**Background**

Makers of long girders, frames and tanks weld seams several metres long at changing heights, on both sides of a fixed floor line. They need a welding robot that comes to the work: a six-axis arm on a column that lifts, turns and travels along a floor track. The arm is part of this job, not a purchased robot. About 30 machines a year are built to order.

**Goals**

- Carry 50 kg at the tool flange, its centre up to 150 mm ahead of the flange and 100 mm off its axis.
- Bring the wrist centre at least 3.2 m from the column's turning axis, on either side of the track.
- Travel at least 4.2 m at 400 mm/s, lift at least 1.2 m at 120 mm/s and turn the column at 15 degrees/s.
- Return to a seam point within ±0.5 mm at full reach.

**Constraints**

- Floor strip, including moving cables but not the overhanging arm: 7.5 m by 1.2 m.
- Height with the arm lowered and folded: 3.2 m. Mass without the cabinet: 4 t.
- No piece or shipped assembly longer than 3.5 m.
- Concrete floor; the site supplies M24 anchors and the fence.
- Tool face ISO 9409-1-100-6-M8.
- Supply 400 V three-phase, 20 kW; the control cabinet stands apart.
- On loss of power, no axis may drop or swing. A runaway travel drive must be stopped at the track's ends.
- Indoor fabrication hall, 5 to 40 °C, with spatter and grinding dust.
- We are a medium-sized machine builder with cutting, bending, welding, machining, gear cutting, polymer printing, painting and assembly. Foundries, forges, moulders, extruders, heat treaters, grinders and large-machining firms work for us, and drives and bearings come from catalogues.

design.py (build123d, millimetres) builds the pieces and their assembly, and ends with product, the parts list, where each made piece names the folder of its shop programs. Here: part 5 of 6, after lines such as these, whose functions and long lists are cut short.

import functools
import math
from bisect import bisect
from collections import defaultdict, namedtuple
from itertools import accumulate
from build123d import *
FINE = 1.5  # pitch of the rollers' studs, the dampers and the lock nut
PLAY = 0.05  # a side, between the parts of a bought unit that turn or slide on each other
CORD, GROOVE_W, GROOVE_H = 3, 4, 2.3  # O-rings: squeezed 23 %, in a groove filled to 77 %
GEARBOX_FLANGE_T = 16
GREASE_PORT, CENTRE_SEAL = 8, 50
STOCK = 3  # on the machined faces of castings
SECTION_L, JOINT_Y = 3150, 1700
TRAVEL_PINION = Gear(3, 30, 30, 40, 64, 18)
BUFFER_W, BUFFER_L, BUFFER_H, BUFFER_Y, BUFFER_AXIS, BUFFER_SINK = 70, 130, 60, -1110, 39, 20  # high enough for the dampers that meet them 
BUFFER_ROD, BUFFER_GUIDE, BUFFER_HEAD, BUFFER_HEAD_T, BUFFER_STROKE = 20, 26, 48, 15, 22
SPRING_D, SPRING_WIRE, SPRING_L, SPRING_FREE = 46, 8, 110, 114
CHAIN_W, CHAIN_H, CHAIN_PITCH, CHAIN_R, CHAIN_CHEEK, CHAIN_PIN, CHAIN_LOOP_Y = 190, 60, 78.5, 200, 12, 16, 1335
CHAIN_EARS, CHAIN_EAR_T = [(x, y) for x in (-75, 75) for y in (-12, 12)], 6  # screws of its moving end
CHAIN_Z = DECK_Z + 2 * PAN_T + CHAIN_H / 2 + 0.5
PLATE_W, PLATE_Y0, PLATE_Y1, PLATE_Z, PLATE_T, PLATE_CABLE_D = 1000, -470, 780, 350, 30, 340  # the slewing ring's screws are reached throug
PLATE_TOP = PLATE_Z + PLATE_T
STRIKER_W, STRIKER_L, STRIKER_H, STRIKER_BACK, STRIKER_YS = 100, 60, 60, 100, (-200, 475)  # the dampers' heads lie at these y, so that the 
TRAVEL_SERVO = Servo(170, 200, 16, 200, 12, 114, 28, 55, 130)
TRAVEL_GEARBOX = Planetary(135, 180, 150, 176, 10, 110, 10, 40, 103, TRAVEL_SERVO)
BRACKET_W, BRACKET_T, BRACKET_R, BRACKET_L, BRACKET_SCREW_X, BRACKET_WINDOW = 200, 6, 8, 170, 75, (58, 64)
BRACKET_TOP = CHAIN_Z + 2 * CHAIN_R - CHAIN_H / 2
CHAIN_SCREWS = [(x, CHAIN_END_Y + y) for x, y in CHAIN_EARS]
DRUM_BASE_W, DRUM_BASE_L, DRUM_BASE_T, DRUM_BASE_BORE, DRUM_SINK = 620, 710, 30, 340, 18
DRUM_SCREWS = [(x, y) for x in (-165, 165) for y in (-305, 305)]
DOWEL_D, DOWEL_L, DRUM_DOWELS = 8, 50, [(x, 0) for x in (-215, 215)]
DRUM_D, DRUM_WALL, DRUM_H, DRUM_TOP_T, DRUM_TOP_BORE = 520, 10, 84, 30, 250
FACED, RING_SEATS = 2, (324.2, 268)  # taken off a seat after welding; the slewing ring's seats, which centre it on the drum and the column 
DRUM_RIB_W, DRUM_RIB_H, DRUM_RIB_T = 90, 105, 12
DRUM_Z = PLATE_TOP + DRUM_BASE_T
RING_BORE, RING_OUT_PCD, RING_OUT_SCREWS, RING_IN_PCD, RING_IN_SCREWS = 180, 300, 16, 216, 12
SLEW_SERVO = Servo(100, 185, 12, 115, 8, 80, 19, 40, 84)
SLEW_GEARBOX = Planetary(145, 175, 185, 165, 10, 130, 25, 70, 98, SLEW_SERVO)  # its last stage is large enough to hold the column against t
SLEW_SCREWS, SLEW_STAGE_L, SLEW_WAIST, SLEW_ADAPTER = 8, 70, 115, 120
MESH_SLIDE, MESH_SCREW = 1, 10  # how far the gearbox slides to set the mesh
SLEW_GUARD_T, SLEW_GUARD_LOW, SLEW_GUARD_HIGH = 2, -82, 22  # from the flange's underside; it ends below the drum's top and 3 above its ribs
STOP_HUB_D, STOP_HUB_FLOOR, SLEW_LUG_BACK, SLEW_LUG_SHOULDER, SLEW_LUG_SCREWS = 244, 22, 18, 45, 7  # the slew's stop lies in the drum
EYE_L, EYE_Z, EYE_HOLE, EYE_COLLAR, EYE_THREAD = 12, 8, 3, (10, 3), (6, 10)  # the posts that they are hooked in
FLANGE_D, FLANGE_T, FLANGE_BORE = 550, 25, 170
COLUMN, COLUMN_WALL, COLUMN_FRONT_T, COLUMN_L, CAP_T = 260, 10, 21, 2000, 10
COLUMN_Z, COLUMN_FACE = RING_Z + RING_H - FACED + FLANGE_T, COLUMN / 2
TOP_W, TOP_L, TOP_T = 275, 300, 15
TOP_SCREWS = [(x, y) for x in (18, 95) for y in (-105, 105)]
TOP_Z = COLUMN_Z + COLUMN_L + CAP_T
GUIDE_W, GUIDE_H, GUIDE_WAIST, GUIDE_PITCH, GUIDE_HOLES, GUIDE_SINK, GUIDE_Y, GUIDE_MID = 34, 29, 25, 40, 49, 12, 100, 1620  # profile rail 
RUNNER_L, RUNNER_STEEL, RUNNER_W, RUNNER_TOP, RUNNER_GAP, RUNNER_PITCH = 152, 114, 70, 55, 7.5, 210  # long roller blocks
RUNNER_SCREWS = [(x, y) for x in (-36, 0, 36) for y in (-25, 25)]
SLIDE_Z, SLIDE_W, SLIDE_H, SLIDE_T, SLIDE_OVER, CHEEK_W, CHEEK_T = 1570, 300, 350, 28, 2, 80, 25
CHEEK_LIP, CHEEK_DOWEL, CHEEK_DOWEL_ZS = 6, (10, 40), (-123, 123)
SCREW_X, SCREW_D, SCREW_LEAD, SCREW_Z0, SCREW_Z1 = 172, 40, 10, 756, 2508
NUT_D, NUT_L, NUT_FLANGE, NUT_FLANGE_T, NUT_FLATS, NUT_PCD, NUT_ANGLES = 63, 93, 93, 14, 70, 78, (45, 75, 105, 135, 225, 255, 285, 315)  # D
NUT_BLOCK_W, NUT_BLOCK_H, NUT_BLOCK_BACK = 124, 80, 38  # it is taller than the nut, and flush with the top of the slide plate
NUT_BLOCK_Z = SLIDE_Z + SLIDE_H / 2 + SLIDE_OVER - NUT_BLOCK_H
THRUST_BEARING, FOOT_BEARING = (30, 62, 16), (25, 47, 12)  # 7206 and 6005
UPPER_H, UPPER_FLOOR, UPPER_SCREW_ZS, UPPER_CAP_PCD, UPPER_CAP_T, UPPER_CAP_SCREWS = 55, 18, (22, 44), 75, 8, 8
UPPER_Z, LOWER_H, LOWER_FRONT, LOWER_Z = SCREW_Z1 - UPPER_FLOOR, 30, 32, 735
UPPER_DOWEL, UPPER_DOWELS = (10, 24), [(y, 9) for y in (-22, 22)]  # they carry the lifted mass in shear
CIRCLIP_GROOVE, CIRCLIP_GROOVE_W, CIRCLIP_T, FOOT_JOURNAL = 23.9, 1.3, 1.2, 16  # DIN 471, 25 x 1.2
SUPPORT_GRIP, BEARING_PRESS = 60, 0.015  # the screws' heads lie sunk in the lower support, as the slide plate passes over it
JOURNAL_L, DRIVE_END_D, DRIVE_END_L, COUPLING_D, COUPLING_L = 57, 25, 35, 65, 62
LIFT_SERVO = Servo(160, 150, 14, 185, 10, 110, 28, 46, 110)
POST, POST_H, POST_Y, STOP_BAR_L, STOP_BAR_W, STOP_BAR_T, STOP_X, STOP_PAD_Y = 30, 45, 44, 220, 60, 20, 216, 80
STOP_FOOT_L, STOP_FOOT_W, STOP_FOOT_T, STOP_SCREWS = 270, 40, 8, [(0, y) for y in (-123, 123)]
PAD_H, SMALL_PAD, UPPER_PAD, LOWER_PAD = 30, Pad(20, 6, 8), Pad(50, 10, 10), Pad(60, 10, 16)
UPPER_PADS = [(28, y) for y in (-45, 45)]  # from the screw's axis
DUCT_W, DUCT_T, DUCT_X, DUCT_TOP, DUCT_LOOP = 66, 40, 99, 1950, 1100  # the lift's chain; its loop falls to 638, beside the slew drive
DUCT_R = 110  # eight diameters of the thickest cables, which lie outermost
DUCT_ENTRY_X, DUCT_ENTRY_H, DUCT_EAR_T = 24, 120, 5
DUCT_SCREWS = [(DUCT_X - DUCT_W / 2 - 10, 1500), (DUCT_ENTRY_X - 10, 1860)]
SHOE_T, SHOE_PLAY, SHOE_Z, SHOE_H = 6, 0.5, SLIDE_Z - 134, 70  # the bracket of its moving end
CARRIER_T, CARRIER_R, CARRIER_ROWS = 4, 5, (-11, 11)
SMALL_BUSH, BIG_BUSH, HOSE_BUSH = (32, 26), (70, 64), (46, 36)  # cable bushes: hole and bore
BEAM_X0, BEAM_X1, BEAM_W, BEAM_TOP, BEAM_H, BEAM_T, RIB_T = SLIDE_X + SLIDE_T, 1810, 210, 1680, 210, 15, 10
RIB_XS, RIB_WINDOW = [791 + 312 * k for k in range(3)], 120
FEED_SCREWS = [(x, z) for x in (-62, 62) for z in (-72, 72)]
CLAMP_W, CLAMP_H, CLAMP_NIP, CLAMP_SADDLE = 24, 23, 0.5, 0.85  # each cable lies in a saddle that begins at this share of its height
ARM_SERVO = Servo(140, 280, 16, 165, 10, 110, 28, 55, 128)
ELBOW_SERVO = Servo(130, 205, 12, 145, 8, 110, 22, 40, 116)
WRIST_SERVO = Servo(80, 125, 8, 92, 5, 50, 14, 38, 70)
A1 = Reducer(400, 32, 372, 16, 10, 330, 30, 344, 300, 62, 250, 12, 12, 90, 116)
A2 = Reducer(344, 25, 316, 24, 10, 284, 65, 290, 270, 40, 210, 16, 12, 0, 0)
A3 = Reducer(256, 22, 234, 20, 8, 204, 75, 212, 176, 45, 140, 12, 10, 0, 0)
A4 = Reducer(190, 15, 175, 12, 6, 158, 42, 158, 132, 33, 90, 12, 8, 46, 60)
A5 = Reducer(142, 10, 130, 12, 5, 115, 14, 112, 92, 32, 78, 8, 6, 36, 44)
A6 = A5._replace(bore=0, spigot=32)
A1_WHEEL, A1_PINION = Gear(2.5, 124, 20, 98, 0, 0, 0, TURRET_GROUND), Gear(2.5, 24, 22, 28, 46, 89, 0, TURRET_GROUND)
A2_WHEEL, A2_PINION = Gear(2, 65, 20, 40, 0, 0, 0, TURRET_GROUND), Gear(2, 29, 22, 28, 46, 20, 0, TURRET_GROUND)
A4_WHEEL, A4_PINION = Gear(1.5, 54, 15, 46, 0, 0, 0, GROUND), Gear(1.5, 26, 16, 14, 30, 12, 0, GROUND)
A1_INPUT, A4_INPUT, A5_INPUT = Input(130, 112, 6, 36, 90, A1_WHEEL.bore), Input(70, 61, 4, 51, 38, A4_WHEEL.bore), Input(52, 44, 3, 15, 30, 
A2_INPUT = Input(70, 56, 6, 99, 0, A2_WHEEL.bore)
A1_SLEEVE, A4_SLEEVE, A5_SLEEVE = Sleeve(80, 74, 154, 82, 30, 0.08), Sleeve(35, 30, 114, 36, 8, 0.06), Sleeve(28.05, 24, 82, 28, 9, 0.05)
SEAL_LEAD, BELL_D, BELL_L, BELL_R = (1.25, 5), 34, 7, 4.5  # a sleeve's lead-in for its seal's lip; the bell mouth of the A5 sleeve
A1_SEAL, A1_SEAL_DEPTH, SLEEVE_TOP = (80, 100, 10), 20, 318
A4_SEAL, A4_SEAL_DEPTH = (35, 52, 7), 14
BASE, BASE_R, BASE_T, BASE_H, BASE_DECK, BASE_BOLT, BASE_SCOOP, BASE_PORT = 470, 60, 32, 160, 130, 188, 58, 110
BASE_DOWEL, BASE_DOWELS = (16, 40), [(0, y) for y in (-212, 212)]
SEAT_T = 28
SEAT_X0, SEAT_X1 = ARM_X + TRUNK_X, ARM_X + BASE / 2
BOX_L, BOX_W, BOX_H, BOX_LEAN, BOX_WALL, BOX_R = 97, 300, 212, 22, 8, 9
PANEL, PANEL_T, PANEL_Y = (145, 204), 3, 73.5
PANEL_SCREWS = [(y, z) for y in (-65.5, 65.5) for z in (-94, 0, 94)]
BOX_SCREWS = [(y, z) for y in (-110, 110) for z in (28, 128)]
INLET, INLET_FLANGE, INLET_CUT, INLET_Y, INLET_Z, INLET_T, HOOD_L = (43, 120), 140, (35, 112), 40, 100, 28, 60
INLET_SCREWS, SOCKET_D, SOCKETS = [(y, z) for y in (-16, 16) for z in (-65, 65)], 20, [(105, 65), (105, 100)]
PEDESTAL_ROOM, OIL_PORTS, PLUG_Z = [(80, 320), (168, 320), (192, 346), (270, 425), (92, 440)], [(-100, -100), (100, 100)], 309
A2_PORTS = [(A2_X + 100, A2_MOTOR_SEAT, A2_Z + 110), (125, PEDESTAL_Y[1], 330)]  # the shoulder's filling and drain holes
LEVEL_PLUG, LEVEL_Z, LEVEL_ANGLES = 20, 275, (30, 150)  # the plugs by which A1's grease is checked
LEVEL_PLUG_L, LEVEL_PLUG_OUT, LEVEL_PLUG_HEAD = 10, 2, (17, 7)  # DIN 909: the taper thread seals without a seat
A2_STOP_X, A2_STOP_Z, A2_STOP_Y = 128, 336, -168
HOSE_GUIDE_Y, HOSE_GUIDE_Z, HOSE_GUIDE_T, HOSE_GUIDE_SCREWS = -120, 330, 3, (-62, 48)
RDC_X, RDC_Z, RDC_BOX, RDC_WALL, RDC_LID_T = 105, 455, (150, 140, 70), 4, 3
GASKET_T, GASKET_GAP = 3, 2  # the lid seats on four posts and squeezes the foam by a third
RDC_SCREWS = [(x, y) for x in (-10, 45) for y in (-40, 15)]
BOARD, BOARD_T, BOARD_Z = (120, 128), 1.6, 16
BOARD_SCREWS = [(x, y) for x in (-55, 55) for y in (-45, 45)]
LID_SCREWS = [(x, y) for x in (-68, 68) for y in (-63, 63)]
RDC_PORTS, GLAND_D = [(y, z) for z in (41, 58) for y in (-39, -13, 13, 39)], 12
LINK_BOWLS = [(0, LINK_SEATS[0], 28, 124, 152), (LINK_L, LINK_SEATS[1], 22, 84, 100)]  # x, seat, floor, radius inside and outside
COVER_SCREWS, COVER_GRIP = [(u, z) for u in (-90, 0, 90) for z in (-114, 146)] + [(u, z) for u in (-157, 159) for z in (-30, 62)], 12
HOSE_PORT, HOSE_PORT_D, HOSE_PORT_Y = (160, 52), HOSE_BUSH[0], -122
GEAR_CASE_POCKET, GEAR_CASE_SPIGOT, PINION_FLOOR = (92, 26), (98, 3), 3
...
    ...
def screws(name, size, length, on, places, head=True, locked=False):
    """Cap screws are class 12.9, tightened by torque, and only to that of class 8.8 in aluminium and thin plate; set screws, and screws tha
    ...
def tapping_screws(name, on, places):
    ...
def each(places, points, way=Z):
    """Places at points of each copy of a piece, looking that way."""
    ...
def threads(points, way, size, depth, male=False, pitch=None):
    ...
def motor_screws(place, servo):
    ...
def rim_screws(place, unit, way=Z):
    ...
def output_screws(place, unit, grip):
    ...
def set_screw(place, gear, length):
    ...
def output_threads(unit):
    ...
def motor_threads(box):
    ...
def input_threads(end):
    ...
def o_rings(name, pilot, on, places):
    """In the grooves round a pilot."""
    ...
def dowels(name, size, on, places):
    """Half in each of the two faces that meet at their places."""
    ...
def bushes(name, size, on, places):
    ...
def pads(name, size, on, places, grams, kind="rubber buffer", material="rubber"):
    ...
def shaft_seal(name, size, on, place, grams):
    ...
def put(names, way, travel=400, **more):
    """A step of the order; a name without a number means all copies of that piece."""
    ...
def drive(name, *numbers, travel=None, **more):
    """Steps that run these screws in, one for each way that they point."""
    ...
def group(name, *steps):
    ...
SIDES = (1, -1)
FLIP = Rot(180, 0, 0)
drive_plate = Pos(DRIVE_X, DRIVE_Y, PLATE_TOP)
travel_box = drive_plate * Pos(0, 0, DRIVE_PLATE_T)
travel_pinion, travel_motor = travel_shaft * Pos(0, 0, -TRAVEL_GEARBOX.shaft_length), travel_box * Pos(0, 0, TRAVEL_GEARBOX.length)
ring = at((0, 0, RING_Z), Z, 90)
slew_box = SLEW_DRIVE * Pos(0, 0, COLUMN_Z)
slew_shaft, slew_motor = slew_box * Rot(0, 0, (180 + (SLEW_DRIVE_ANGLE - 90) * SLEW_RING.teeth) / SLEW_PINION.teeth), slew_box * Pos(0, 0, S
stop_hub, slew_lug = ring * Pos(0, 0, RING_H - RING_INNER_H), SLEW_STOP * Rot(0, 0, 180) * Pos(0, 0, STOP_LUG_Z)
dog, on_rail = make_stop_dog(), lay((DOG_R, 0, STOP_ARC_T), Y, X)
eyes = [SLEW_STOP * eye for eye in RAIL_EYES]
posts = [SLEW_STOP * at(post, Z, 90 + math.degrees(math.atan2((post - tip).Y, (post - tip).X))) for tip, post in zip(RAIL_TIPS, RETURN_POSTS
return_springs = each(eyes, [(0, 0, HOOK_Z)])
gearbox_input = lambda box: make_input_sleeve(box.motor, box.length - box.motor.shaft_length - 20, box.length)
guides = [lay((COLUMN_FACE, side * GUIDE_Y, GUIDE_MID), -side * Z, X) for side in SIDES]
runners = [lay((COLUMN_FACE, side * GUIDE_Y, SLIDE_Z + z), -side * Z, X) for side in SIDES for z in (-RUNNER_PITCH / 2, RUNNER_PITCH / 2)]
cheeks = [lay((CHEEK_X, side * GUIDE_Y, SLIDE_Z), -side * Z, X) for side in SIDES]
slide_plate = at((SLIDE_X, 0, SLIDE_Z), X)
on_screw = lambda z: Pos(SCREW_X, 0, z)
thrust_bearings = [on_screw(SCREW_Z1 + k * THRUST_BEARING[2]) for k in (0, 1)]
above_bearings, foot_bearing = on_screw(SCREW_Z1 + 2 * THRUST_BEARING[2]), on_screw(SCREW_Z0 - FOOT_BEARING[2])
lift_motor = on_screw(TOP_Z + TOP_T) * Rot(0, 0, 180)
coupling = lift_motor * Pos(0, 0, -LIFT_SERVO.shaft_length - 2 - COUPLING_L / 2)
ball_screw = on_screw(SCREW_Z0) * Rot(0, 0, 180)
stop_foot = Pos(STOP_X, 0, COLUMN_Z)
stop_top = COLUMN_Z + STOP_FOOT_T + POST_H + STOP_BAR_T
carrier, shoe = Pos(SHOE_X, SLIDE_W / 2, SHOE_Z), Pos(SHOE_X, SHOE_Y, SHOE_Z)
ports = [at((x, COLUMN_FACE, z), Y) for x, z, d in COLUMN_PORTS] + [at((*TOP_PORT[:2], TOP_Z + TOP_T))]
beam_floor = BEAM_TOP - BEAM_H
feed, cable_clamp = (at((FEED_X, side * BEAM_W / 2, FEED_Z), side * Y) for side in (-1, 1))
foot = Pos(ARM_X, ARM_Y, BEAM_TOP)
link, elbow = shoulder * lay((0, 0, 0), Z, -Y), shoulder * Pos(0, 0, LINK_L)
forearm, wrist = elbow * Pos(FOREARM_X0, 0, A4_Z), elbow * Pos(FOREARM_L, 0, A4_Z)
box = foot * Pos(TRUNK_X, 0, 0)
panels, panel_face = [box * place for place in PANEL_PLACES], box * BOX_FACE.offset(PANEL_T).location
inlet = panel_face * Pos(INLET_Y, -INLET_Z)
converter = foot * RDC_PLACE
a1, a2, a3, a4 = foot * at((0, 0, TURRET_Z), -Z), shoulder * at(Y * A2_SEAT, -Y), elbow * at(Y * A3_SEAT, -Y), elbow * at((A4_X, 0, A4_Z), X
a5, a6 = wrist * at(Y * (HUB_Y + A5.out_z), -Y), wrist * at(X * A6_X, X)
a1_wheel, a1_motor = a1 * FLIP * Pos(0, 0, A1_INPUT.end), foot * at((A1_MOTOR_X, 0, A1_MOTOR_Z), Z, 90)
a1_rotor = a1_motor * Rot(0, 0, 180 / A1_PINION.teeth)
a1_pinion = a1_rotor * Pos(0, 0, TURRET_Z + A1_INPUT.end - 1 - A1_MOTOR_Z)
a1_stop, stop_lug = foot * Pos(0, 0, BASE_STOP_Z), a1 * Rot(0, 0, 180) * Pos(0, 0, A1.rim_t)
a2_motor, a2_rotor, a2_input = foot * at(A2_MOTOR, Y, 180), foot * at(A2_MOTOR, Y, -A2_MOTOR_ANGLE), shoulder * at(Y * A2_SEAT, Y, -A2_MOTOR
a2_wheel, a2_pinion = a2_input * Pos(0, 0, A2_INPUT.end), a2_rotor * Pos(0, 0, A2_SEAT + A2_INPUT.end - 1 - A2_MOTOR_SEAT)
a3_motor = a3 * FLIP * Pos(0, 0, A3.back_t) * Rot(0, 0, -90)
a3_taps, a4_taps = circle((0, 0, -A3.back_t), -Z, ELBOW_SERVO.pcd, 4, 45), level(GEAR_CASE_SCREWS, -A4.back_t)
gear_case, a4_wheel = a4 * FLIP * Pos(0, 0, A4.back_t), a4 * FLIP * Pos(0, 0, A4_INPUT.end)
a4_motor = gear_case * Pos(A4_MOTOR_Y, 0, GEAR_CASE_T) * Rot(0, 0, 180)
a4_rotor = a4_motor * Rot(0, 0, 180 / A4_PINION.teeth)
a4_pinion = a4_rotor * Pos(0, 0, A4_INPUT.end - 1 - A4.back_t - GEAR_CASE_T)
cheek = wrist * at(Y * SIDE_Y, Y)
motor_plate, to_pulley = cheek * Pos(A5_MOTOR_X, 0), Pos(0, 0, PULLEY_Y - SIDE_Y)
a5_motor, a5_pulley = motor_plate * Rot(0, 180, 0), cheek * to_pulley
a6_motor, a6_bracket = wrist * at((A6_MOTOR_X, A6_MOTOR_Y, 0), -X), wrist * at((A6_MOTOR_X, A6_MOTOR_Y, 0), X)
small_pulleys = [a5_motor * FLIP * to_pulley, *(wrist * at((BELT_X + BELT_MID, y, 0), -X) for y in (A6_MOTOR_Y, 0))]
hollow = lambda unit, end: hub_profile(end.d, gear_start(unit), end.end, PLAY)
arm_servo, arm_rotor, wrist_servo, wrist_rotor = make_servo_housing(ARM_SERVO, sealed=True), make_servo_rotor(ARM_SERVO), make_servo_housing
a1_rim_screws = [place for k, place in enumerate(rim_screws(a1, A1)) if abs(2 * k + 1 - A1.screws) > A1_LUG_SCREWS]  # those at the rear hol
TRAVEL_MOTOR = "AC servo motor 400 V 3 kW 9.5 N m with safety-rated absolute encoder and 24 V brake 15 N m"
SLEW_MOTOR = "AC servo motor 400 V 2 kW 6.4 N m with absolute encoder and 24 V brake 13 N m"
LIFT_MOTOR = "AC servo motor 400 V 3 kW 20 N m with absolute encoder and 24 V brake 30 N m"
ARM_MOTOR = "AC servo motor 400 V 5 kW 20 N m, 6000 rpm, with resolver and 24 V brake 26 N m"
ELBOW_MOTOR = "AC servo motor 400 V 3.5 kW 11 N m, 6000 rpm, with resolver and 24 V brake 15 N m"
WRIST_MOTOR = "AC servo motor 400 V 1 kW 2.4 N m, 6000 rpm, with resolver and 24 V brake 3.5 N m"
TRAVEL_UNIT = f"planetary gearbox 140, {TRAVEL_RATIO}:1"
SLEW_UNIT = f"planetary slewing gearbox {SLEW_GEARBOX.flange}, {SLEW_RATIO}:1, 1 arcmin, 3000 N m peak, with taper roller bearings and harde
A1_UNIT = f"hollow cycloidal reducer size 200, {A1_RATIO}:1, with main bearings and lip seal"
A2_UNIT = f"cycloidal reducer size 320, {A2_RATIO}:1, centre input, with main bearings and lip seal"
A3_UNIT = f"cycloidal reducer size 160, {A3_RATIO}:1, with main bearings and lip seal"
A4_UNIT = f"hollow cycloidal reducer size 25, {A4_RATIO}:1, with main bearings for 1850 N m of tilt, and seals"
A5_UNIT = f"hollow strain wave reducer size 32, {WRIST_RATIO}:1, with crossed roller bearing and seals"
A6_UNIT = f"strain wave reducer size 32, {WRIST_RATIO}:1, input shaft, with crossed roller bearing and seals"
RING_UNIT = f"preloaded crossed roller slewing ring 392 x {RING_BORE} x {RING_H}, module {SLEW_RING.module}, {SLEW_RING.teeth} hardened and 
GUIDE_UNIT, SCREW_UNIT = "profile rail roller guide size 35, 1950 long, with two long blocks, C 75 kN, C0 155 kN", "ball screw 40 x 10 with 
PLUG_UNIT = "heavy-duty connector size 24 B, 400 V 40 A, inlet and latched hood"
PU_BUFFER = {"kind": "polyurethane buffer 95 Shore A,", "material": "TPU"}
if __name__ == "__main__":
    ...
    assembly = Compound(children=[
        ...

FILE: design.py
        *bought("Travel gearbox input", gearbox_input(TRAVEL_GEARBOX), "travel rotor", travel_box, TRAVEL_UNIT, grams=600),  # Travel gearbox input
        *screws("Travel gearbox screw", 10, 30, "carriage", each(drive_plate, circle((0, 0, 0), -Z, TRAVEL_GEARBOX.pcd, 4, 45), -Z)),  # Travel gearbox screw
        *made("Travel pinion", make_gear(TRAVEL_PINION, 8), "travel pinion", travel_pinion, ALLOY, BRIGHT),  # Travel pinion
        *screws("Travel set screw", 8, 12, "travel pinion", set_screw(travel_pinion, TRAVEL_PINION, 12), False),  # Travel set screw
        *bought("Travel servo", make_servo_housing(TRAVEL_SERVO, ribbed=True), "carriage", travel_motor, TRAVEL_MOTOR, WHITE, 13000),  # Travel servo
        *bought("Travel rotor", make_servo_rotor(TRAVEL_SERVO), "travel rotor", travel_motor, TRAVEL_MOTOR, grams=5000),  # Travel rotor
        *screws("Travel servo screw", 12, 35, "carriage", motor_screws(travel_motor, TRAVEL_SERVO)),  # Travel servo screw
        *made("Chain bracket", make_chain_bracket(), "carriage", Pos(0, PLATE_Y1, BRACKET_TOP), S235, WHITE),  # Chain bracket
        *made("Bracket gusset", make_bracket_gusset(), "carriage", lay((BRACKET_T / 2, PLATE_Y1 + BRACKET_T, BRACKET_TOP - BRACKET_T), Y, -X), S235, WHITE),  # Bracket gusset
        *screws("Bracket screw", 10, 20, "carriage", [at((side * BRACKET_SCREW_X, PLATE_Y1 + BRACKET_T, PLATE_Z + PLATE_T / 2), Y) for side in SIDES], locked=True),  # Bracket screw
        *bought("Energy chain", make_energy_chain(), "carriage", Pos(0, CHAIN_LOOP_Y, CHAIN_Z + CHAIN_R), "energy chain 190 x 60, bend radius 200", "#4a4a4e plastic", 10200, material="PA6-GF30"),  # Energy chain
        *screws("Chain screw", 6, 12, "carriage", each(Pos(), level(CHAIN_SCREWS, BRACKET_TOP + CHAIN_EAR_T)), locked=True),  # Chain screw

        *bought("Drum dowel", make_ring(0, DOWEL_D, DOWEL_L), "carriage", each(Pos(), level(DRUM_DOWELS, PLATE_Z + 5)), f"ISO2338 {DOWEL_D}x{DOWEL_L}"),  # Drum dowel
        *made("Drum base", make_drum_base(), "carriage", Pos(0, 0, PLATE_TOP), S235, WHITE),  # Drum base
        *screws("Drum screw", 20, 40, "carriage", each(Pos(), level(DRUM_SCREWS, DRUM_Z - DRUM_SINK)), locked=True),  # Drum screw
        *made("Drum shell", make_drum_shell(), "carriage", Pos(0, 0, DRUM_Z), S235, WHITE),  # Drum shell
        *made("Drum rib", make_drum_rib(), "carriage", each([Rot(0, 0, 45 + 90 * k) for k in range(4)], [(DRUM_D / 2, DRUM_RIB_T / 2, DRUM_Z)], -Y), S235, WHITE),  # Drum rib
        *made("Drum top", make_drum_top(), "carriage", Pos(0, 0, DRUM_Z + DRUM_H), S355, WHITE),  # Drum top
        *bought("Slewing ring gear", make_slewing_ring_gear(), "carriage", ring, RING_UNIT, BLACK, 29500, threads=threads(circle((0, 0, 0), -Z, RING_OUT_PCD, RING_OUT_SCREWS), -Z, 12, 23)),  # Slewing ring gear
        *bought("Slewing ring inner", make_slewing_ring_inner(), "column", ring, RING_UNIT, BLACK, 17500),  # Slewing ring inner
        *screws("Ring gear screw", 12, 45, "carriage", each(ring, circle((0, 0, FACED - DRUM_TOP_T), -Z, RING_OUT_PCD, RING_OUT_SCREWS), -Z)),  # Ring gear screw
        *made("Slew stop hub", make_slew_stop_hub(), "column", stop_hub, S355, BLACK),  # Slew stop hub
        *screws("Ring inner screw", 12, 120, "column", each(stop_hub, circle((0, 0, -STOP_HUB_FLOOR), Z, RING_IN_PCD, RING_IN_SCREWS, 15), -Z)),  # Ring inner screw
        *made("Slew stop lug", make_slew_stop_lug(), "column", slew_lug, S355, ORANGE),  # Slew stop lug
        *screws("Slew lug screw", 12, 40, "column", each(slew_lug, SLEW_LUG_HOLES, -Z)),  # Slew lug screw
        *made("Slew stop rail", make_stop_rail(sprung=True), "slew stop", SLEW_STOP, S355, ORANGE),  # Slew stop rail
        *made("Slew stop dog", dog, "slew stop", SLEW_STOP * on_rail, S355, ORANGE, same_as="A1 stop dog"),  # Slew stop dog
        *made("Stop pin", make_stop_pin(), ["carriage"] * 2 + ["slide"] * 2, each([SLEW_STOP, a1_stop], STOP_PINS), ALLOY, BLACK),  # Stop pin
        *bought("Spring post", make_spring_post(), ["slew stop"] * 2 + ["carriage"] * 2, eyes + posts, "spring anchor post M6 with cross hole, thread lock", grams=6, threads=threads([(0, 0, 0)], Z, *EYE_THREAD, True)),  # Spring post
        *made("Return spring", make_return_spring(), "carriage", return_springs, "spring steel", BLACK),  # Return spring
        *bought("Slew gearbox", make_slew_gearbox(), "column", slew_box, SLEW_UNIT, WHITE, 13000, threads=motor_threads(SLEW_GEARBOX)),  # Slew gearbox
        *bought("Slew gearbox output", make_slew_output(), "slew pinion", slew_shaft, SLEW_UNIT, grams=11000),  # Slew gearbox output
        *bought("Slew gearbox input", gearbox_input(SLEW_GEARBOX), "slew rotor", slew_box, SLEW_UNIT, grams=350),  # Slew gearbox input
        *screws("Slew gearbox screw", 10, 40, "column", each(slew_box, circle((0, 0, GEARBOX_FLANGE_T), Z, SLEW_GEARBOX.pcd, SLEW_SCREWS, 180 / SLEW_SCREWS))),  # Slew gearbox screw
        *screws("Mesh set screw", MESH_SCREW, 30, "column", slew_box * at((SLEW_GEARBOX.pilot / 2 + 30, 0, -FLANGE_T / 2), X), False),  # Mesh set screw
        *bought("Slew servo", make_servo_housing(SLEW_SERVO, ribbed=True), "column", slew_motor, SLEW_MOTOR, "#55555a paint", 5400),  # Slew servo
        *bought("Slew rotor", make_servo_rotor(SLEW_SERVO), "slew rotor", slew_motor, SLEW_MOTOR, grams=1900),  # Slew rotor
        *screws("Slew servo screw", 8, 30, "column", motor_screws(slew_motor, SLEW_SERVO)),  # Slew servo screw

        *made("Column flange", make_column_flange(), "column", Pos(0, 0, COLUMN_Z - FLANGE_T), S355, WHITE),  # Column flange
        *made("Slew guard", make_slew_guard(), "column", Pos(0, 0, COLUMN_Z - FLANGE_T), S235, WHITE),  # Slew guard
        *screws("Slew guard screw", 6, 12, "column", [Pos(0, 0, COLUMN_Z - FLANGE_T) * seat * Pos(0, 0, SLEW_GUARD_T) for seat in SLEW_GUARD_SEATS], locked=True),  # Slew guard screw
        *made("Column front", make_column_front(), "column", at((COLUMN_FACE - COLUMN_FRONT_T, 0, COLUMN_Z), X), S355, WHITE),  # Column front
        *made("Column port side", make_column_side(True), "column", at((0, COLUMN_FACE, COLUMN_Z), -Y), S355, WHITE),  # Column port side
        *made("Column plain side", make_column_side(False), "column", at((0, COLUMN_WALL - COLUMN_FACE, COLUMN_Z), -Y), S355, WHITE),  # Column plain side
        *made("Column back", make_column_back(), "column", at((-COLUMN_FACE, 0, COLUMN_Z), X), S355, WHITE),  # Column back
        *bushes("Large grommet", BIG_BUSH, "column", ports[0]),  # Large grommet
        *bushes("Small grommet", SMALL_BUSH, "column", ports[1:]),  # Small grommet
        *made("Column cap", make_column_cap(), "column", Pos(0, 0, COLUMN_Z + COLUMN_L), S235, WHITE),  # Column cap

        *made("Top plate", make_top_plate(), "column", Pos(0, 0, TOP_Z), S235, WHITE),  # Top plate
        *screws("Top plate screw", 10, 25, "column", each(Pos(), level(TOP_SCREWS, TOP_Z + TOP_T)), locked=True),  # Top plate screw
        *made("Stop foot", make_stop_foot(), "column", stop_foot, S235, WHITE),  # Stop foot
        *screws("Stop foot screw", 10, 25, "column", each(stop_foot, level(STOP_SCREWS, STOP_FOOT_T))),  # Stop foot screw
        *made("Stop post", make_stop_post(), "column", each(stop_foot, [(0, side * POST_Y, STOP_FOOT_T) for side in SIDES]), S235, WHITE),  # Stop post
        *made("Stop bar", make_stop_bar(), "column", Pos(STOP_X, 0, stop_top - STOP_BAR_T), S355, WHITE),  # Stop bar
        *pads("Lift buffer", LOWER_PAD, "column", [Pos(STOP_X, side * STOP_PAD_Y, stop_top) for side in SIDES], 130, **PU_BUFFER),  # Lift buffer
        *pads("Upper buffer", UPPER_PAD, "column", each(on_screw(UPPER_Z), level(UPPER_PADS, 0), -Z), 90, **PU_BUFFER),  # Upper buffer
        *bought("Guide rail", make_guide_rail(), "column", guides, GUIDE_UNIT, grams=12300),  # Guide rail
        *screws("Guide screw", 8, 30, "column", each(guides, [(x, 0, GUIDE_H - GUIDE_SINK) for x in GUIDE_HOLE_ZS])),  # Guide screw
        *bought("Guide block", make_guide_block(), "slide", runners, GUIDE_UNIT, grams=2200, threads=threads(level(RUNNER_SCREWS, RUNNER_TOP), Z, 8, 12)),  # Guide block
        *made("Upper support", make_upper_support(), "column", on_screw(UPPER_Z), S355, WHITE),  # Upper support
        *made("Lower support", make_lower_support(), "column", on_screw(LOWER_Z), S355, WHITE),  # Lower support
        *screws("Support screw", 10, 80, "column", [at((COLUMN_FACE + SUPPORT_GRIP, y, z0 + z), X) for z0, holes in ((UPPER_Z, UPPER_SCREWS), (LOWER_Z, LOWER_SCREWS)) for y, z in holes]),  # Support screw
        *dowels("Support dowel", UPPER_DOWEL, "column", [at((COLUMN_FACE, y, UPPER_Z + z), X) for y, z in UPPER_DOWELS]),  # Support dowel
        *bought("Thrust bearing outer", make_bearing(THRUST_BEARING, True), "column", thrust_bearings, "angular contact ball bearing 7206 B-2RS, 30 x 62 x 16, sealed", grams=130),  # Thrust bearing outer
        *bought("Thrust bearing inner", make_bearing(THRUST_BEARING, False), "lift screw", thrust_bearings, "angular contact ball bearing 7206 B-2RS, 30 x 62 x 16, sealed", grams=70),  # Thrust bearing inner
        *made("Bearing cap", make_bearing_cap(), "column", above_bearings, C45, BLACK),  # Bearing cap
        *screws("Cap screw", 5, 16, "column", each(above_bearings, circle((0, 0, CAP_SPIGOT + UPPER_CAP_T), Z, UPPER_CAP_PCD, UPPER_CAP_SCREWS, 180 / UPPER_CAP_SCREWS))),  # Cap screw
        *bought("Bearing lock nut", make_ring(THRUST_BEARING[0], 40, 20), "lift screw", above_bearings, "precision shaft lock nut M30 x 1.5", BLACK, 90, threads=threads([(0, 0, 0)], -Z, THRUST_BEARING[0], 20, pitch=FINE)),  # Bearing lock nut
        *bought("Foot bearing outer", make_bearing(FOOT_BEARING, True), "column", foot_bearing, "sealed ball bearing 6005-2RS, 25 x 47 x 12", grams=50),  # Foot bearing outer
        *bought("Foot bearing inner", make_bearing(FOOT_BEARING, False), "lift screw", foot_bearing, "sealed ball bearing 6005-2RS, 25 x 47 x 12", grams=30),  # Foot bearing inner
        *bought("Foot circlip", make_circlip(), "lift screw", foot_bearing * Pos(0, 0, -CIRCLIP_T), "shaft circlip DIN 471 25 x 1.2, groove 23.9 x 1.3", BLACK, 1.8, material="spring steel", flexible=True),  # Foot circlip
        *bought("Ball screw", make_ball_screw(), "lift screw", ball_screw, SCREW_UNIT, grams=16500, threads=threads([(0, 0, SCREW_Z1 - SCREW_Z0 + JOURNAL_L)], Z, THRUST_BEARING[0], 28, True, FINE)),  # Ball screw
        *bought("Ball nut", make_ball_nut(), "slide", on_screw(NUT_BLOCK_Z), SCREW_UNIT, grams=2050),  # Ball nut
        *bought("Lift key", make_key(), "lift screw", ball_screw * KEY_PLACE, "parallel key DIN6885 A 8 x 7 x 25, steel C45"),  # Lift key
        *bought("Lift coupling", make_coupling(), "lift screw", coupling, "backlash-free jaw coupling 65, 160 N m, keyed clamp hubs 25 and 28", "aluminium", 480),  # Lift coupling
        *bought("Lift servo", make_servo_housing(LIFT_SERVO, ribbed=True), "column", lift_motor, LIFT_MOTOR, "#b4b4b8 paint", 10500),  # Lift servo
        *bought("Lift rotor", make_servo_rotor(LIFT_SERVO), "lift screw", lift_motor, LIFT_MOTOR, grams=4500),  # Lift rotor
        *screws("Lift servo screw", 10, 25, "column", motor_screws(lift_motor, LIFT_SERVO)),  # Lift servo screw
        *bought("Lift chain", make_lift_chain(), "column", Pos(DUCT_X, COLUMN_FACE, DUCT_LOOP), f"closed energy chain {DUCT_W} x {DUCT_T}, bend radius {DUCT_R}, with entry box", "white plastic", 1600, material="PA6-GF30"),  # Lift chain
        *screws("Lift chain screw", 6, 16, "column", [at((x, COLUMN_FACE + DUCT_EAR_T, z), Y) for x, z in DUCT_SCREWS], locked=True),  # Lift chain screw

        *made("Slide cheek", make_slide_cheek(), "slide", cheeks, S235, WHITE),  # Slide cheek
        *screws("Cheek screw", 8, 25, "slide", each(cheeks, level(CHEEK_SCREWS, CHEEK_T - 10))),  # Cheek screw
        *made("Nut block", make_nut_block(), "slide", on_screw(NUT_BLOCK_Z), S355, WHITE),  # Nut block
        *screws("Ball nut screw", 8, 25, "slide", each(on_screw(NUT_BLOCK_Z - NUT_FLANGE_T), NUT_SCREWS, -Z)),  # Ball nut screw
        *made("Slide plate", make_slide_plate(), "slide", slide_plate, S355, WHITE),  # Slide plate
        *screws("Slide screw", 12, 35, "slide", each(slide_plate, level(SLIDE_SCREWS, SLIDE_T - 13))),  # Slide screw
        *dowels("Cheek dowel", CHEEK_DOWEL, "slide", each(slide_plate, level(SLIDE_DOWELS, 0))),  # Cheek dowel
        *screws("Nut block screw", 10, 35, "slide", each(slide_plate, level(SLIDE_NUT_SCREWS, SLIDE_T - 11))),  # Nut block screw
        *made("Chain carrier", make_chain_carrier(), "slide", carrier, S235, WHITE),  # Chain carrier
        *screws("Carrier screw", 8, 16, "slide", each(carrier, [(CARRIER_X - SLIDE_T / 2, CARRIER_T, z) for z in CARRIER_ROWS], Y), locked=True),  # Carrier screw
        *bought("Chain end bracket", make_chain_shoe(), "slide", shoe, f"steel end bracket for energy chain {DUCT_W} x {DUCT_T}", WHITE, 520, threads=threads(SHOE_SCREWS, X, 6, SHOE_T)),  # Chain end bracket
        *screws("End bracket screw", 6, 10, "slide", each(shoe * Pos(CARRIER_T, 0), SHOE_SCREWS, X), locked=True),  # End bracket screw
        *made("Beam side", make_beam_side(), "slide", [at((BEAM_X0, y, BEAM_TOP - BEAM_H / 2), -Y) for y in (BEAM_W / 2, BEAM_T - BEAM_W / 2)], S355, WHITE),  # Beam side
        *made("Beam top", make_beam_top(), "slide", Pos(BEAM_X0, 0, BEAM_TOP - BEAM_T), S355, WHITE),  # Beam top
        *made("Beam tip top", make_beam_tip_top(), "slide", Pos(SEAT_X1, 0, BEAM_TOP - BEAM_T), S355, WHITE),  # Beam tip top
        *made("Beam bottom", make_beam_bottom(), "slide", Pos(BEAM_X0, 0, beam_floor), S355, WHITE),  # Beam bottom
        *made("Beam rib", make_beam_rib(), "slide", [at((x, 0, (beam_floor + BEAM_T + BEAM_TOP - SEAT_T) / 2), X) for x in RIB_XS], S355, WHITE),  # Beam rib
        *made("Beam end", make_beam_end(), "slide", at((BEAM_X1 - RIB_T, 0, BEAM_TOP - BEAM_H / 2), X), S355, WHITE),  # Beam end
        *made("Arm seat", make_arm_seat(), "slide", foot * Pos(0, 0, -SEAT_T), S355, DARK),  # Arm seat
        *bought("Wire feed drive", make_feed_gearbox(), "slide", feed, "wire feed worm gear motor, brushless AC servo 400 V 400 W with encoder", "#d2d2d6 paint", 8500),  # Wire feed drive
        *screws("Feed screw", 8, 45, "slide", each(feed, level(FEED_SCREWS, 30))),  # Feed screw
        *made("Cable clamp", make_cable_clamp(), "slide", cable_clamp, "PA12", WHITE),  # Cable clamp
        *bought("Cable clamp washer", make_ring(8.4, 24, 2), "slide", each(cable_clamp, level(CLAMP_SCREWS, CLAMP_H)), "large washer ISO7093 M8"),  # Cable clamp washer
        *screws("Cable clamp screw", 8, 40, "slide", each(cable_clamp, level(CLAMP_SCREWS, CLAMP_H + 2)), locked=True),  # Cable clamp screw

        *made("Arm base", make_arm_base(), "slide", foot, IRON, DARK),  # Arm base
        *screws("Arm base screw", 20, 60, "slide", each(foot, level(BASE_BOLTS, BASE_T))),  # Arm base screw
        *dowels("Arm base dowel", BASE_DOWEL, "slide", each(foot, level(BASE_DOWELS, 0))),  # Arm base dowel
        *made("A1 stop rail", make_stop_rail(), "A1 stop", a1_stop, S355, ORANGE),  # A1 stop rail
        *made("A1 stop dog", dog, "A1 stop", a1_stop * on_rail, S355, ORANGE),  # A1 stop dog
        *made("A1 stop lug", make_a1_stop_lug(), "turret", stop_lug, S355, ORANGE),  # A1 stop lug
        *screws("Stop lug screw", A1.screw, 60, "turret", each(stop_lug * Pos(0, 0, -A1.screw), A1_LUG_HOLES)),  # Stop lug screw
        *made("Connector box", make_connector_box(), "slide", box, A356, "#58585a paint"),  # Connector box
        *made("Inlet plate", make_connector_plate(True), "slide", panels[0], S235, "zinc steel"),  # Inlet plate
        *made("Blank plate", make_connector_plate(False), "slide", panels[1], S235, "zinc steel"),  # Blank plate
        *screws("Connector plate screw", 4, 10, "slide", each(panels, level(PANEL_SCREWS, PANEL_T)), locked=True),  # Connector plate screw
        *bought("Connector box washer", make_ring(6.4, 12, 1.6), "slide", each(box, [(-BOX_WALL, y, z) for y, z in BOX_SCREWS], -X), "ISO7089 M6"),  # Connector box washer
        *screws("Connector box screw", 6, 20, "slide", each(box, [(-BOX_WALL - 1.6, y, z) for y, z in BOX_SCREWS], -X), locked=True),  # Connector box screw
        *bought("Motor inlet", make_inlet(), "slide", inlet, PLUG_UNIT, GREY, 260),  # Motor inlet
        *bought("Motor plug hood", make_hood(), "slide", inlet * Pos(0, 0, INLET_T), PLUG_UNIT, GREY, 330),  # Motor plug hood
        *screws("Inlet screw", 4, 16, "slide", each(inlet, level(INLET_SCREWS, 4))),  # Inlet screw
        *bought("Inlet nut", make_gland_nut(4, 7, 5), "slide", each(inlet, level(INLET_SCREWS, -PANEL_T), -Z), "ISO10511 M4"),  # Inlet nut
        *bought("Signal socket", make_barrel(SOCKET_D, 10, 26, 22), "slide", each(panel_face, [(y, -z, 0) for y, z in SOCKETS]), "circular signal socket M20 x 1.5 with keyed plug, 12 pins", grams=60, threads=threads([(0, 0, 0)], Z, SOCKET_D, 10, True, FINE)),  # Signal socket
        *bought("Socket nut", make_gland_nut(SOCKET_D, 24, 4), "slide", each(panel_face, [(y, -z, -PANEL_T) for y, z in SOCKETS], -Z), "gland lock nut M20 x 1.5", grams=6, threads=threads([(0, 0, 0)], -Z, SOCKET_D, 4, pitch=FINE)),  # Socket nut
        *bought("A1 reducer", make_reducer_case(A1, hollow(A1, A1_INPUT), sealed=(A1.back, 0)), "turret", a1, A1_UNIT, GREY, 29000),  # A1 reducer
        *bought("A1 reducer output", make_reducer_output(A1, (A1_SEAL[1], A1_SEAL_DEPTH)), "slide", a1, A1_UNIT, GREY, 25000, threads=output_threads(A1)),  # A1 reducer output
        *bought("A1 reducer input", make_centre_input(A1, A1_INPUT), "A1 input", a1 * FLIP, A1_UNIT, grams=1400, threads=input_threads(A1_INPUT)),  # A1 reducer input
        *o_rings("A1 O-ring", A1.back, "turret", a1),  # A1 O-ring
        *shaft_seal("A1 shaft seal", A1_SEAL, "slide", foot * Pos(0, 0, BASE_H + A1_SEAL_DEPTH - A1_SEAL[2]), 45),  # A1 shaft seal
        *screws("A1 rim screw", 10, 50, "turret", a1_rim_screws),  # A1 rim screw
        *screws("A1 output screw", 12, 50, "slide", output_screws(a1, A1, BASE_H - BASE_DECK)),  # A1 output screw
        *made("A1 wheel", make_gear(A1_WHEEL, flange=A1_INPUT), "A1 input", a1_wheel, ALLOY, BRIGHT),  # A1 wheel
        *screws("A1 wheel screw", 6, 30, "A1 input", each(a1_wheel, circle((0, 0, A1_WHEEL.face), Z, A1_INPUT.pcd, 6)), locked=True),  # A1 wheel screw
        *made("A1 pinion", make_gear(A1_PINION, 8), "A1 rotor", a1_pinion, ALLOY, BRIGHT),  # A1 pinion
        *screws("A1 set screw", 8, 10, "A1 rotor", set_screw(a1_pinion, A1_PINION, 10), False),  # A1 set screw
        *bought("A1 servo", arm_servo, "turret", a1_motor, ARM_MOTOR, "#9a9a9e paint", 13000),  # A1 servo
        *bought("A1 rotor", arm_rotor, "A1 rotor", a1_rotor, ARM_MOTOR, grams=6000),  # A1 rotor
        *made("Turret", make_turret(), "turret", foot, IRON, ORANGE),  # Turret
        *made("A1 sleeve", make_cable_sleeve(A1_SLEEVE, SEAL_LEAD), "turret", foot * Pos(0, 0, SLEEVE_TOP - A1_SLEEVE.length), S355, "zinc steel"),  # A1 sleeve
        *bought("Level plug", make_level_plug(), "turret", [foot * seat for seat in LEVEL_SEATS], "hexagon head pipe plug DIN 909 M20 x 1.5, with thread sealant", grams=36, threads=threads([(0, 0, LEVEL_PLUG_OUT)], Z, LEVEL_PLUG, LEVEL_PLUG_L, True, FINE)),  # Level plug
        *made("Hose guide", make_hose_guide(), "turret", foot * at((0, HOSE_GUIDE_Y, HOSE_GUIDE_Z), -Y), S235, "zinc steel"),  # Hose guide
        *screws("Hose guide screw", 6, 12, "turret", each(foot, [(x, HOSE_GUIDE_Y - HOSE_GUIDE_T, HOSE_GUIDE_Z) for x in HOSE_GUIDE_SCREWS], -Y), locked=True),  # Hose guide screw
        *pads("Rubber buffer", SMALL_PAD, "turret", foot * at((A2_STOP_X, A2_STOP_Y, A2_STOP_Z), -Y), 18),  # Rubber buffer
        *made("Converter box", make_converter_box(), "turret", converter, "PA12", GREY),  # Converter box
        *screws("Converter box screw", 5, 12, "turret", each(converter, level(RDC_SCREWS, RDC_WALL)), locked=True),  # Converter box screw
        *made("Resolver board", make_converter_board(), "turret", converter * Pos(0, 0, BOARD_Z), "FR4", "green"),  # Resolver board
        *tapping_screws("Board screw", "turret", each(converter, level(BOARD_SCREWS, BOARD_Z + BOARD_T))),  # Board screw
        *made("Lid gasket", make_lid_gasket(), "turret", converter * Pos(0, 0, RDC_BOX[2] - GASKET_GAP), "foam", "black rubber"),  # Lid gasket
        *made("Converter lid", make_converter_lid(), "turret", converter * Pos(0, 0, RDC_BOX[2]), "aluminium 5052-H32", GREY),  # Converter lid
        *tapping_screws("Lid screw", "turret", each(converter, level(LID_SCREWS, RDC_BOX[2] + RDC_LID_T))),  # Lid screw
        *bought("Cable gland", make_barrel(GLAND_D, 8, 15, 20, 6), "turret", each(converter, [(-RDC_BOX[0] / 2, y, z) for y, z in RDC_PORTS], -X), "cable gland M12 x 1.5, clamps 3 to 6", "black plastic", 4, threads=threads([(0, 0, 0)], Z, GLAND_D, 8, True, FINE)),  # Cable gland
        *bought("Gland nut", make_gland_nut(GLAND_D, 15, 3), "turret", each(converter, [(RDC_WALL - RDC_BOX[0] / 2, y, z) for y, z in RDC_PORTS], X), "gland lock nut M12 x 1.5", grams=2, threads=threads([(0, 0, 0)], -Z, GLAND_D, 3, pitch=FINE)),  # Gland nut

        *bought("A2 reducer", make_reducer_case(A2, hollow(A2, A2_INPUT), sealed=(A2.back, 0)), "turret", a2, A2_UNIT, GREY, 23000),  # A2 reducer
        *bought("A2 reducer output", make_reducer_output(A2), "link arm", a2, A2_UNIT, GREY, 21000, threads=output_threads(A2)),  # A2 reducer output
        *bought("A2 reducer input", make_centre_input(A2, A2_INPUT), "A2 input", a2_input, A2_UNIT, grams=2200, threads=input_threads(A2_INPUT)),  # A2 reducer input
        *made("A2 wheel", make_gear(A2_WHEEL, flange=A2_INPUT), "A2 input", a2_wheel, ALLOY, BRIGHT),  # A2 wheel
        *screws("A2 wheel screw", 6, 30, "A2 input", each(a2_wheel, circle((0, 0, A2_WHEEL.face), Z, A2_INPUT.pcd, 6)), locked=True),  # A2 wheel screw
        *made("A2 pinion", make_gear(A2_PINION, 8), "A2 rotor", a2_pinion, ALLOY, BRIGHT),  # A2 pinion
        *screws("A2 set screw", 8, 10, "A2 rotor", set_screw(a2_pinion, A2_PINION, 10), False),  # A2 set screw
        *o_rings("Centre O-ring", CENTRE_SEAL, "link arm", [place * Pos(0, 0, unit.out_z - GROOVE_H) for place, unit in ((a2, A2), (a3, A3))]),  # Centre O-ring
        *o_rings("A2 O-ring", A2.back, "turret", a2),  # A2 O-ring
        *screws("A2 rim screw", 10, 40, "turret", rim_screws(a2, A2)),  # A2 rim screw
        *screws("A2 output screw", 12, 50, "link arm", output_screws(a2, A2, LINK_BOWLS[0][2])),  # A2 output screw
        *bought("A2 servo", arm_servo, "turret", a2_motor, ARM_MOTOR, "#55555a paint", 13000),  # A2 servo
        *bought("A2 rotor", arm_rotor, "A2 rotor", a2_rotor, ARM_MOTOR, grams=6000),  # A2 rotor
        *o_rings("Servo O-ring", ARM_SERVO.pilot, ["turret", "turret", "elbow"], [a1_motor, a2_motor, a3_motor]),  # Servo O-ring
        *screws("Arm servo screw", 10, 30, "turret", motor_screws([a1_motor, a2_motor], ARM_SERVO)),  # Arm servo screw
        *made("Link arm", make_link_arm(), "link arm", link, IRON, ORANGE),  # Link arm
        *screws("Plug screw", 8, 10, ["turret"] * 4 + ["link arm"] * 2 + ["elbow"] * 2, each(foot, level(OIL_PORTS, PLUG_Z)) + each(foot, A2_PORTS, Y) + each(link, [(x, 0, seat + floor + STOCK) for x, seat, floor, *radii in LINK_BOWLS]) + each(gear_case, level(GEAR_CASE_PORTS, GEAR_CASE_T)), False),  # Plug screw
        *bought("A3 reducer", make_reducer_case(A3, sleeve(ELBOW_SERVO.shaft, gear_start(A3), A3.back_t, PLAY), taps=(a3_taps, 8), pilot=ELBOW_SERVO.pilot), "elbow", a3, A3_UNIT, GREY, 15000, threads=threads(a3_taps, -Z, 8, 18)),  # A3 reducer
        *bought("A3 reducer output", make_reducer_output(A3), "link arm", a3, A3_UNIT, GREY, 11000, threads=output_threads(A3)),  # A3 reducer output
        *bought("A3 reducer input", make_input_sleeve(ELBOW_SERVO, gear_start(A3), A3.back_t), "A3 rotor", a3_motor * Pos(0, 0, -A3.back_t), A3_UNIT, grams=300),  # A3 reducer input
        *screws("A3 rim screw", 8, 40, "elbow", rim_screws(a3, A3)),  # A3 rim screw
        *screws("A3 output screw", 10, 40, "link arm", output_screws(a3, A3, LINK_BOWLS[1][2])),  # A3 output screw
        *bought("A3 servo", make_servo_housing(ELBOW_SERVO, sealed=True), "elbow", a3_motor, ELBOW_MOTOR, DARK, 8500),  # A3 servo
        *bought("A3 rotor", make_servo_rotor(ELBOW_SERVO), "A3 rotor", a3_motor, ELBOW_MOTOR, grams=3500),  # A3 rotor
        *screws("A3 servo screw", 8, 25, "elbow", motor_screws(a3_motor, ELBOW_SERVO)),  # A3 servo screw
        *made("Elbow housing", make_elbow_housing(), "elbow", elbow, A356, ORANGE),  # Elbow housing
        *bushes("Elbow grommet", HOSE_BUSH, "elbow", elbow * at((HOSE_PORT[0], HOSE_PORT_Y, HOSE_PORT[1]), -Y)),  # Elbow grommet
        *made("Elbow cover", make_elbow_cover(), "elbow", elbow, "PA12", ORANGE),  # Elbow cover
        *screws("Elbow cover screw", 5, 20, "elbow", each(elbow * SPLIT.location, level(COVER_SCREWS, COVER_GRIP)), locked=True),  # Elbow cover screw
        *bought("A4 reducer", make_reducer_case(A4, hollow(A4, A4_INPUT), taps=(a4_taps, 6), pilot=GEAR_CASE_SPIGOT[0], sealed=(GEAR_CASE_SPIGOT[0], -A4.back_t)), "elbow", a4, A4_UNIT, GREY, 6800, threads=threads(a4_taps, -Z, 6, 14)),  # A4 reducer
        *bought("A4 reducer output", make_reducer_output(A4, (A4_SEAL[1], A4_SEAL_DEPTH)), "forearm", a4, A4_UNIT, GREY, 4900, threads=output_threads(A4)),  # A4 reducer output
        *bought("A4 reducer input", make_centre_input(A4, A4_INPUT), "A4 input", a4 * FLIP, A4_UNIT, grams=500, threads=input_threads(A4_INPUT)),  # A4 reducer input
        *screws("A4 rim screw", 6, 30, "elbow", rim_screws(a4, A4)),  # A4 rim screw
        *made("Clamp ring", make_clamp_ring(), "forearm", a4 * Pos(0, 0, A4.out_z + FOREARM_FLOOR), S355, "zinc steel"),  # Clamp ring
        *screws("A4 output screw", 8, 40, "forearm", output_screws(a4, A4, FOREARM_FLOOR + CLAMP_RING[2])),  # A4 output screw
        *o_rings("Gear case O-ring", GEAR_CASE_SPIGOT[0], "elbow", a4 * Pos(0, 0, -A4.back_t)),  # Gear case O-ring
        *o_rings("A4 servo O-ring", WRIST_SERVO.pilot, "elbow", a4_motor),  # A4 servo O-ring
        *made("A4 wheel", make_gear(A4_WHEEL, flange=A4_INPUT), "A4 input", a4_wheel, ALLOY, BRIGHT),  # A4 wheel
        *screws("A4 wheel screw", 4, 20, "A4 input", each(a4_wheel, circle((0, 0, A4_WHEEL.face), Z, A4_INPUT.pcd, 6)), locked=True),  # A4 wheel screw
        *made("A4 pinion", make_gear(A4_PINION, 5), "A4 rotor", a4_pinion, ALLOY, BRIGHT),  # A4 pinion
        *screws("A4 set screw", 5, 8, "A4 rotor", set_screw(a4_pinion, A4_PINION, 8), False),  # A4 set screw
        *made("Gear case", make_gear_case(), "elbow", gear_case, AL6061, "aluminium"),  # Gear case

        *made("A4 sleeve", make_cable_sleeve(A4_SLEEVE, SEAL_LEAD), "elbow", gear_case * Pos(0, 0, GEAR_CASE_T - GEAR_CASE_FLOOR + A4_SLEEVE.seat_length - A4_SLEEVE.length), S355, "zinc steel"),  # A4 sleeve
        *shaft_seal("A4 shaft seal", A4_SEAL, "forearm", a4 * Pos(0, 0, A4.out_z - A4_SEAL_DEPTH + A4_SEAL[2]) * FLIP, 12),  # A4 shaft seal
        *screws("Gear case screw", 6, 50, "elbow", each(gear_case, level(GEAR_CASE_SCREWS, GEAR_CASE_T))),  # Gear case screw
        *bought("A4 servo", make_servo_housing(WRIST_SERVO, sealed=True), "elbow", a4_motor, WRIST_MOTOR, DARK, 2100),  # A4 servo
        *bought("A4 rotor", wrist_rotor, "A4 rotor", a4_rotor, WRIST_MOTOR, grams=900),  # A4 rotor
        *screws("Wrist servo screw", 5, 16, ["elbow"] * 4 + ["forearm"] * 4, motor_screws([a4_motor, a5_motor], WRIST_SERVO)),  # Wrist servo screw

        *made("Forearm", make_forearm(), "forearm", forearm, A356, ORANGE),  # Forearm
        *screws("Wrist joint screw", 10, 40, "forearm", each(forearm, joint_screws(TUBE_LENGTH - JOINT_GRIP), -X)),  # Wrist joint screw
        *made("Wrist housing", make_wrist_housing(), "forearm", wrist, A356, ORANGE),  # Wrist housing
        *made("Motor plate", make_motor_plate(), "forearm", motor_plate, S235, "zinc steel"),  # Motor plate
        *screws("Motor plate screw", 5, 16, "forearm", each(motor_plate, level(MOTOR_PLATE_SCREWS, MOTOR_PLATE_T)), locked=True),  # Motor plate screw
        *bought("A5 servo", wrist_servo, "forearm", a5_motor, WRIST_MOTOR, DARK, 2100),  # A5 servo
        *bought("A5 rotor", wrist_rotor, "A5 rotor", a5_motor, WRIST_MOTOR, grams=900),  # A5 rotor
        *bought("Small pulley", make_pulley(MOTOR_TEETH), ["A5 rotor", "A6 rotor", "A6 input"], small_pulleys, f"timing pulley HTD 5M, {MOTOR_TEETH} teeth, keyed bore 14", "aluminium", 60, threads=threads([(0, 13.5, PULLEY_L - 4)], Y, 4, 6.5)),  # Small pulley
        *screws("Pulley set screw", 4, 6, ["A5 rotor", "A6 rotor", "A6 input"], each(small_pulleys, [(0, WRIST_SERVO.shaft / 2 + 6, PULLEY_L - 4)], Y), False),  # Pulley set screw
        *bought("A5 pulley", make_pulley(A5_TEETH, A5_INPUT), "A5 input", a5_pulley, f"timing pulley HTD 5M, {A5_TEETH} teeth, bore 36", "aluminium", 100),  # A5 pulley
        *screws("A5 pulley screw", 3, 20, "A5 input", each(a5_pulley, circle((0, 0, 2 * BELT_MID - 5), Z, A5_INPUT.pcd, 6)), locked=True),  # A5 pulley screw
        *bought("A5 belt", make_belt(A5_TEETH, -A5_MOTOR_X), "forearm", a5_pulley * Pos(0, 0, BELT_MID), f"timing belt HTD 5M, {A5_BELT_TEETH * BELT_PITCH} x {BELT_W}", "black rubber", 35, material="rubber"),  # A5 belt
        *made("Belt cover", make_belt_cover(), "forearm", cheek, "PA12", ORANGE),  # Belt cover
        *screws("Belt cover screw", 4, 20, "forearm", each(cheek, level(SIDE_SCREWS, SIDE_COVER_GRIP)), locked=True),  # Belt cover screw
        *bought("A5 reducer", make_reducer_case(A5, hollow(A5, A5_INPUT)), "forearm", a5, A5_UNIT, GREY, 1600),  # A5 reducer
        *bought("A5 reducer output", make_reducer_output(A5), "wrist", a5, A5_UNIT, GREY, 1400, threads=output_threads(A5)),  # A5 reducer output
        *bought("A5 wave generator", make_centre_input(A5, A5_INPUT), "A5 input", a5 * FLIP, A5_UNIT, grams=100, threads=input_threads(A5_INPUT)),  # A5 wave generator
        *screws("A5 rim screw", 5, 20, "forearm", rim_screws(a5, A5, -Z)),  # A5 rim screw
        *screws("A5 output screw", 6, 30, "wrist", output_screws(a5, A5, HUB_FLOOR)),  # A5 output screw
        *made("Wrist body", make_wrist_body(), "wrist", wrist, A356, ORANGE),  # Wrist body
        *made("A5 sleeve", make_a5_sleeve(), "wrist", wrist * at(Y * (HUB_Y - HUB_BORES[1][1] + A5_SLEEVE.length), -Y), AL6061, "aluminium"),  # A5 sleeve
        *made("Nut plate", make_nut_plate(), "wrist", a6_bracket * Pos(0, 0, BRACKET_6_T), S235, "zinc steel"),  # Nut plate
        *screws("A6 servo screw", 5, 30, "wrist", motor_screws(a6_motor, WRIST_SERVO), locked=True),  # A6 servo screw
        *made("Motor bracket", make_motor_bracket(), "wrist", a6_bracket, AL6061, "aluminium"),  # Motor bracket
        *screws("Motor bracket screw", 5, 60, "wrist", each(wrist, [(x, HUB_NEAR - BRACKET_6_GRIP, z) for x, z in BRACKET_6_SCREWS], -Y)),  # Motor bracket screw
        *bought("A6 servo", wrist_servo, "wrist", a6_motor, WRIST_MOTOR, DARK, 2100),  # A6 servo
        *bought("A6 rotor", wrist_rotor, "A6 rotor", a6_motor, WRIST_MOTOR, grams=900),  # A6 rotor
        *bought("A6 belt", make_belt(MOTOR_TEETH, -A6_MOTOR_Y), "wrist", small_pulleys[2] * Pos(0, 0, BELT_MID), f"timing belt HTD 5M, {A6_BELT_TEETH * BELT_PITCH} x {BELT_W}", "black rubber", 18, material="rubber"),  # A6 belt
        *made("Motor pod", make_motor_pod(), "wrist", wrist, "PA12", ORANGE),  # Motor pod
        *screws("Pod screw", 4, 20, "wrist", each(wrist, [(x, HUB_NEAR - SIDE_COVER_GRIP, z) for x, z in POD_SCREWS], -Y), locked=True),  # Pod screw
        *bought("A6 reducer", make_reducer_case(A6, hub_profile(WAVE_HUB, gear_start(A6), A6.back_t + 1, PLAY)), "wrist", a6, A6_UNIT, "#55555a paint", 1700),  # A6 reducer
        *bought("A6 reducer output", make_reducer_output(A6, dowel=True), "flange", a6, A6_UNIT, GREY, 1400, threads=output_threads(A6)),  # A6 reducer output
        *bought("A6 wave generator", make_wave_generator(), "A6 input", a6 * FLIP, A6_UNIT, grams=110),  # A6 wave generator
        *screws("A6 rim screw", 5, 20, "wrist", rim_screws(a6, A6)),  # A6 rim screw
        *made("Tool flange", make_tool_flange(), "flange", a6 * Pos(0, 0, A6.out_z), C45, BLACK),  # Tool flange
        *dowels("Tool flange dowel", TOOL_DOWEL, "flange", a6 * Pos(*TOOL_DOWEL_AT, A6.out_z)),  # Tool flange dowel
        *screws("Tool flange screw", 6, 20, "flange", output_screws(a6, A6, TOOL_T - 7)),  # Tool flange screw
    ])

    # Fillet and corner welds, MAG. Track sections, column and beam are too big for the shop's mills: the faces that are cut after welding are cut on a subcontractor's floor borer.
    welds, RACK_TUBES = [], ["Front rack tube-1", "Rear rack tube-1"]
    for k in (0, 1):
        tubes = [f"Buffer tube-{k + 1}", RACK_TUBES[k]]
        welds += [(tie, tube) for tie in copies("Cross tie")[5 * k:5 * k + 5] for tube in tubes] + [(f"Rack seat-{k + 1}", tubes[1])]
        for side, tube in enumerate(tubes):
            number = 2 * k + side + 1
            welds += [(piece, tube) for piece in copies("Rail seat", 2 * number - 1, 2 * number) + copies("Splice pad", number)]
            for n in range(4 * number - 3, 4 * number + 1):
                welds += [(f"Foot-{n}", tube), *((gusset, other) for gusset in copies("Foot gusset", 2 * n - 1, 2 * n) for other in (f"Foot-{n}", tube))]
    welds += [(a, b) for a in ("Drum base-1", "Drum shell-1") for b in copies("Drum rib")] + [("Drum shell-1", "Drum base-1"), ("Drum top-1", "Drum shell-1")]
    welds += [(post, other) for post in copies("Stop post") for other in ("Stop foot-1", "Stop bar-1")] + [("Bracket gusset-1", "Chain bracket-1")]
    welds += [(f"{axis} stop dog-1", f"{axis} stop rail-1") for axis in ("Slew", "A1")]
    WALLS = ["Column front-1", "Column back-1", "Column port side-1", "Column plain side-1"]
    welds += [(a, b) for a in WALLS[:2] for b in WALLS[2:]] + [(wall, end) for wall in WALLS for end in ("Column flange-1", "Column cap-1")]
    welds += [(side, other) for side in copies("Beam side") for other in ("Beam top-1", "Beam tip top-1", "Beam bottom-1", "Beam end-1", "Arm seat-1", "Slide plate-1", *copies("Beam rib"))]
    welds += [("Beam top-1", "Slide plate-1"), ("Beam bottom-1", "Slide plate-1"), ("Beam top-1", "Arm seat-1"), ("Beam tip top-1", "Arm seat-1"), ("Beam tip top-1", "Beam end-1"), ("Beam bottom-1", "Beam end-1")]
    presses = [*((ring, "Ball screw-1") for ring in copies("Thrust bearing inner") + copies("Foot bearing inner")),
               ("A1 sleeve-1", "Turret-1"), ("A4 sleeve-1", "Gear case-1"), ("A5 sleeve-1", "Wrist body-1"), ("A1 shaft seal-1", "A1 reducer output-1"), ("A4 shaft seal-1", "A4 reducer output-1"),
               ("Large grommet-1", WALLS[2]), ("Small grommet-1", WALLS[2]), ("Small grommet-2", "Top plate-1"), ("Elbow grommet-1", "Elbow housing-1"),
               *zip(copies("Stop pin"), ["Drum base-1"] * 2 + ["Arm base-1"] * 2), ("Tool flange dowel-1", "A6 reducer output-1"),
               *((dowel, seat) for name, seat in (("Drum dowel", "Carriage plate-1"), ("Support dowel", WALLS[0]), ("Cheek dowel", "Slide plate-1"), ("Arm base dowel", "Arm seat-1")) for dowel in copies(name))]
    clamps = [("Lift coupling-1", "Ball screw-1"), ("Lift coupling-1", "Lift rotor-1")]

    travel = [BUFFER_Y + SPRING_L + BUFFER_HEAD_T - STRIKER_YS[0], 2 * JOINT_Y - BUFFER_Y - SPRING_L - BUFFER_HEAD_T - STRIKER_YS[1]]
    lift = [stop_top + PAD_H - SLIDE_Z + SLIDE_H / 2 + SLIDE_OVER, UPPER_Z - PAD_H - NUT_BLOCK_Z - NUT_BLOCK_H]

    def section_steps(k):
        numbers = (2 * k + 1, 2 * k + 2)
        return group(("front section", "rear section")[k],
                     put(copies("Foot", *range(8 * k + 1, 8 * k + 9)), Z), put(copies("Buffer tube", k + 1) + [RACK_TUBES[k]], Z), put(copies("Cross tie", *range(5 * k + 1, 5 * k + 6)), Z),
                     put(copies("Foot gusset", *range(16 * k + 1, 16 * k + 17)), Z), drive("Splice pad", *numbers), *[drive("Rail seat", *(2 * n - inner for n in numbers)) for inner in (1, 0)], put(copies("Rack seat", k + 1), Z))

    def geared_motor(name, way, *more):
        """A servo whose pinion is keyed and locked on before it goes in."""
        return group(f"{name} motor", put([f"{name} servo", f"{name} rotor"], way), *more, put(f"{name} pinion", -way, 150), drive(f"{name} set screw"))

    def roller_steps(k):
        """The block is slid onto its rail with the eccentric loose."""
        out = X if k < 4 else -X
        stack = [put(copies(name, number), Z, 30) for name, number in (("Roller shim", 2 * k - 1), ("Side roller", 2 * k - 1), ("Roller spacer", k), ("Side roller", 2 * k), ("Roller shim", 2 * k))]
        return [group(f"side rollers {k}", *stack),
                group(f"roller block {k}", put(copies("Roller block", k), Z), put(f"@side rollers {k}", -out, 120), put(copies("Roller pin", k), -Z, 140), drive("Pin set screw", k), drive("Top roller", k, travel=110),
                      drive("Roller eccentric", k, travel=130), drive("Low roller", k, travel=110)), put(f"@roller block {k}", out)]

    def sideways(name, numbers, first, *then):
        """Small parts that come in round a corner."""
        return {"put": copies(name, *numbers), "path": [[*Vector(move)] for move in (first, *then)]}

    earth = lambda k: drive("Earth lug", k, travel=20) + drive("Earth screw", k)
    gearbox = lambda name: [f"{name} gearbox", f"{name} gearbox output", f"{name} gearbox input"]
    reducer = lambda name, third="reducer input": [f"{name} reducer", f"{name} reducer output", f"{name} {third}"]
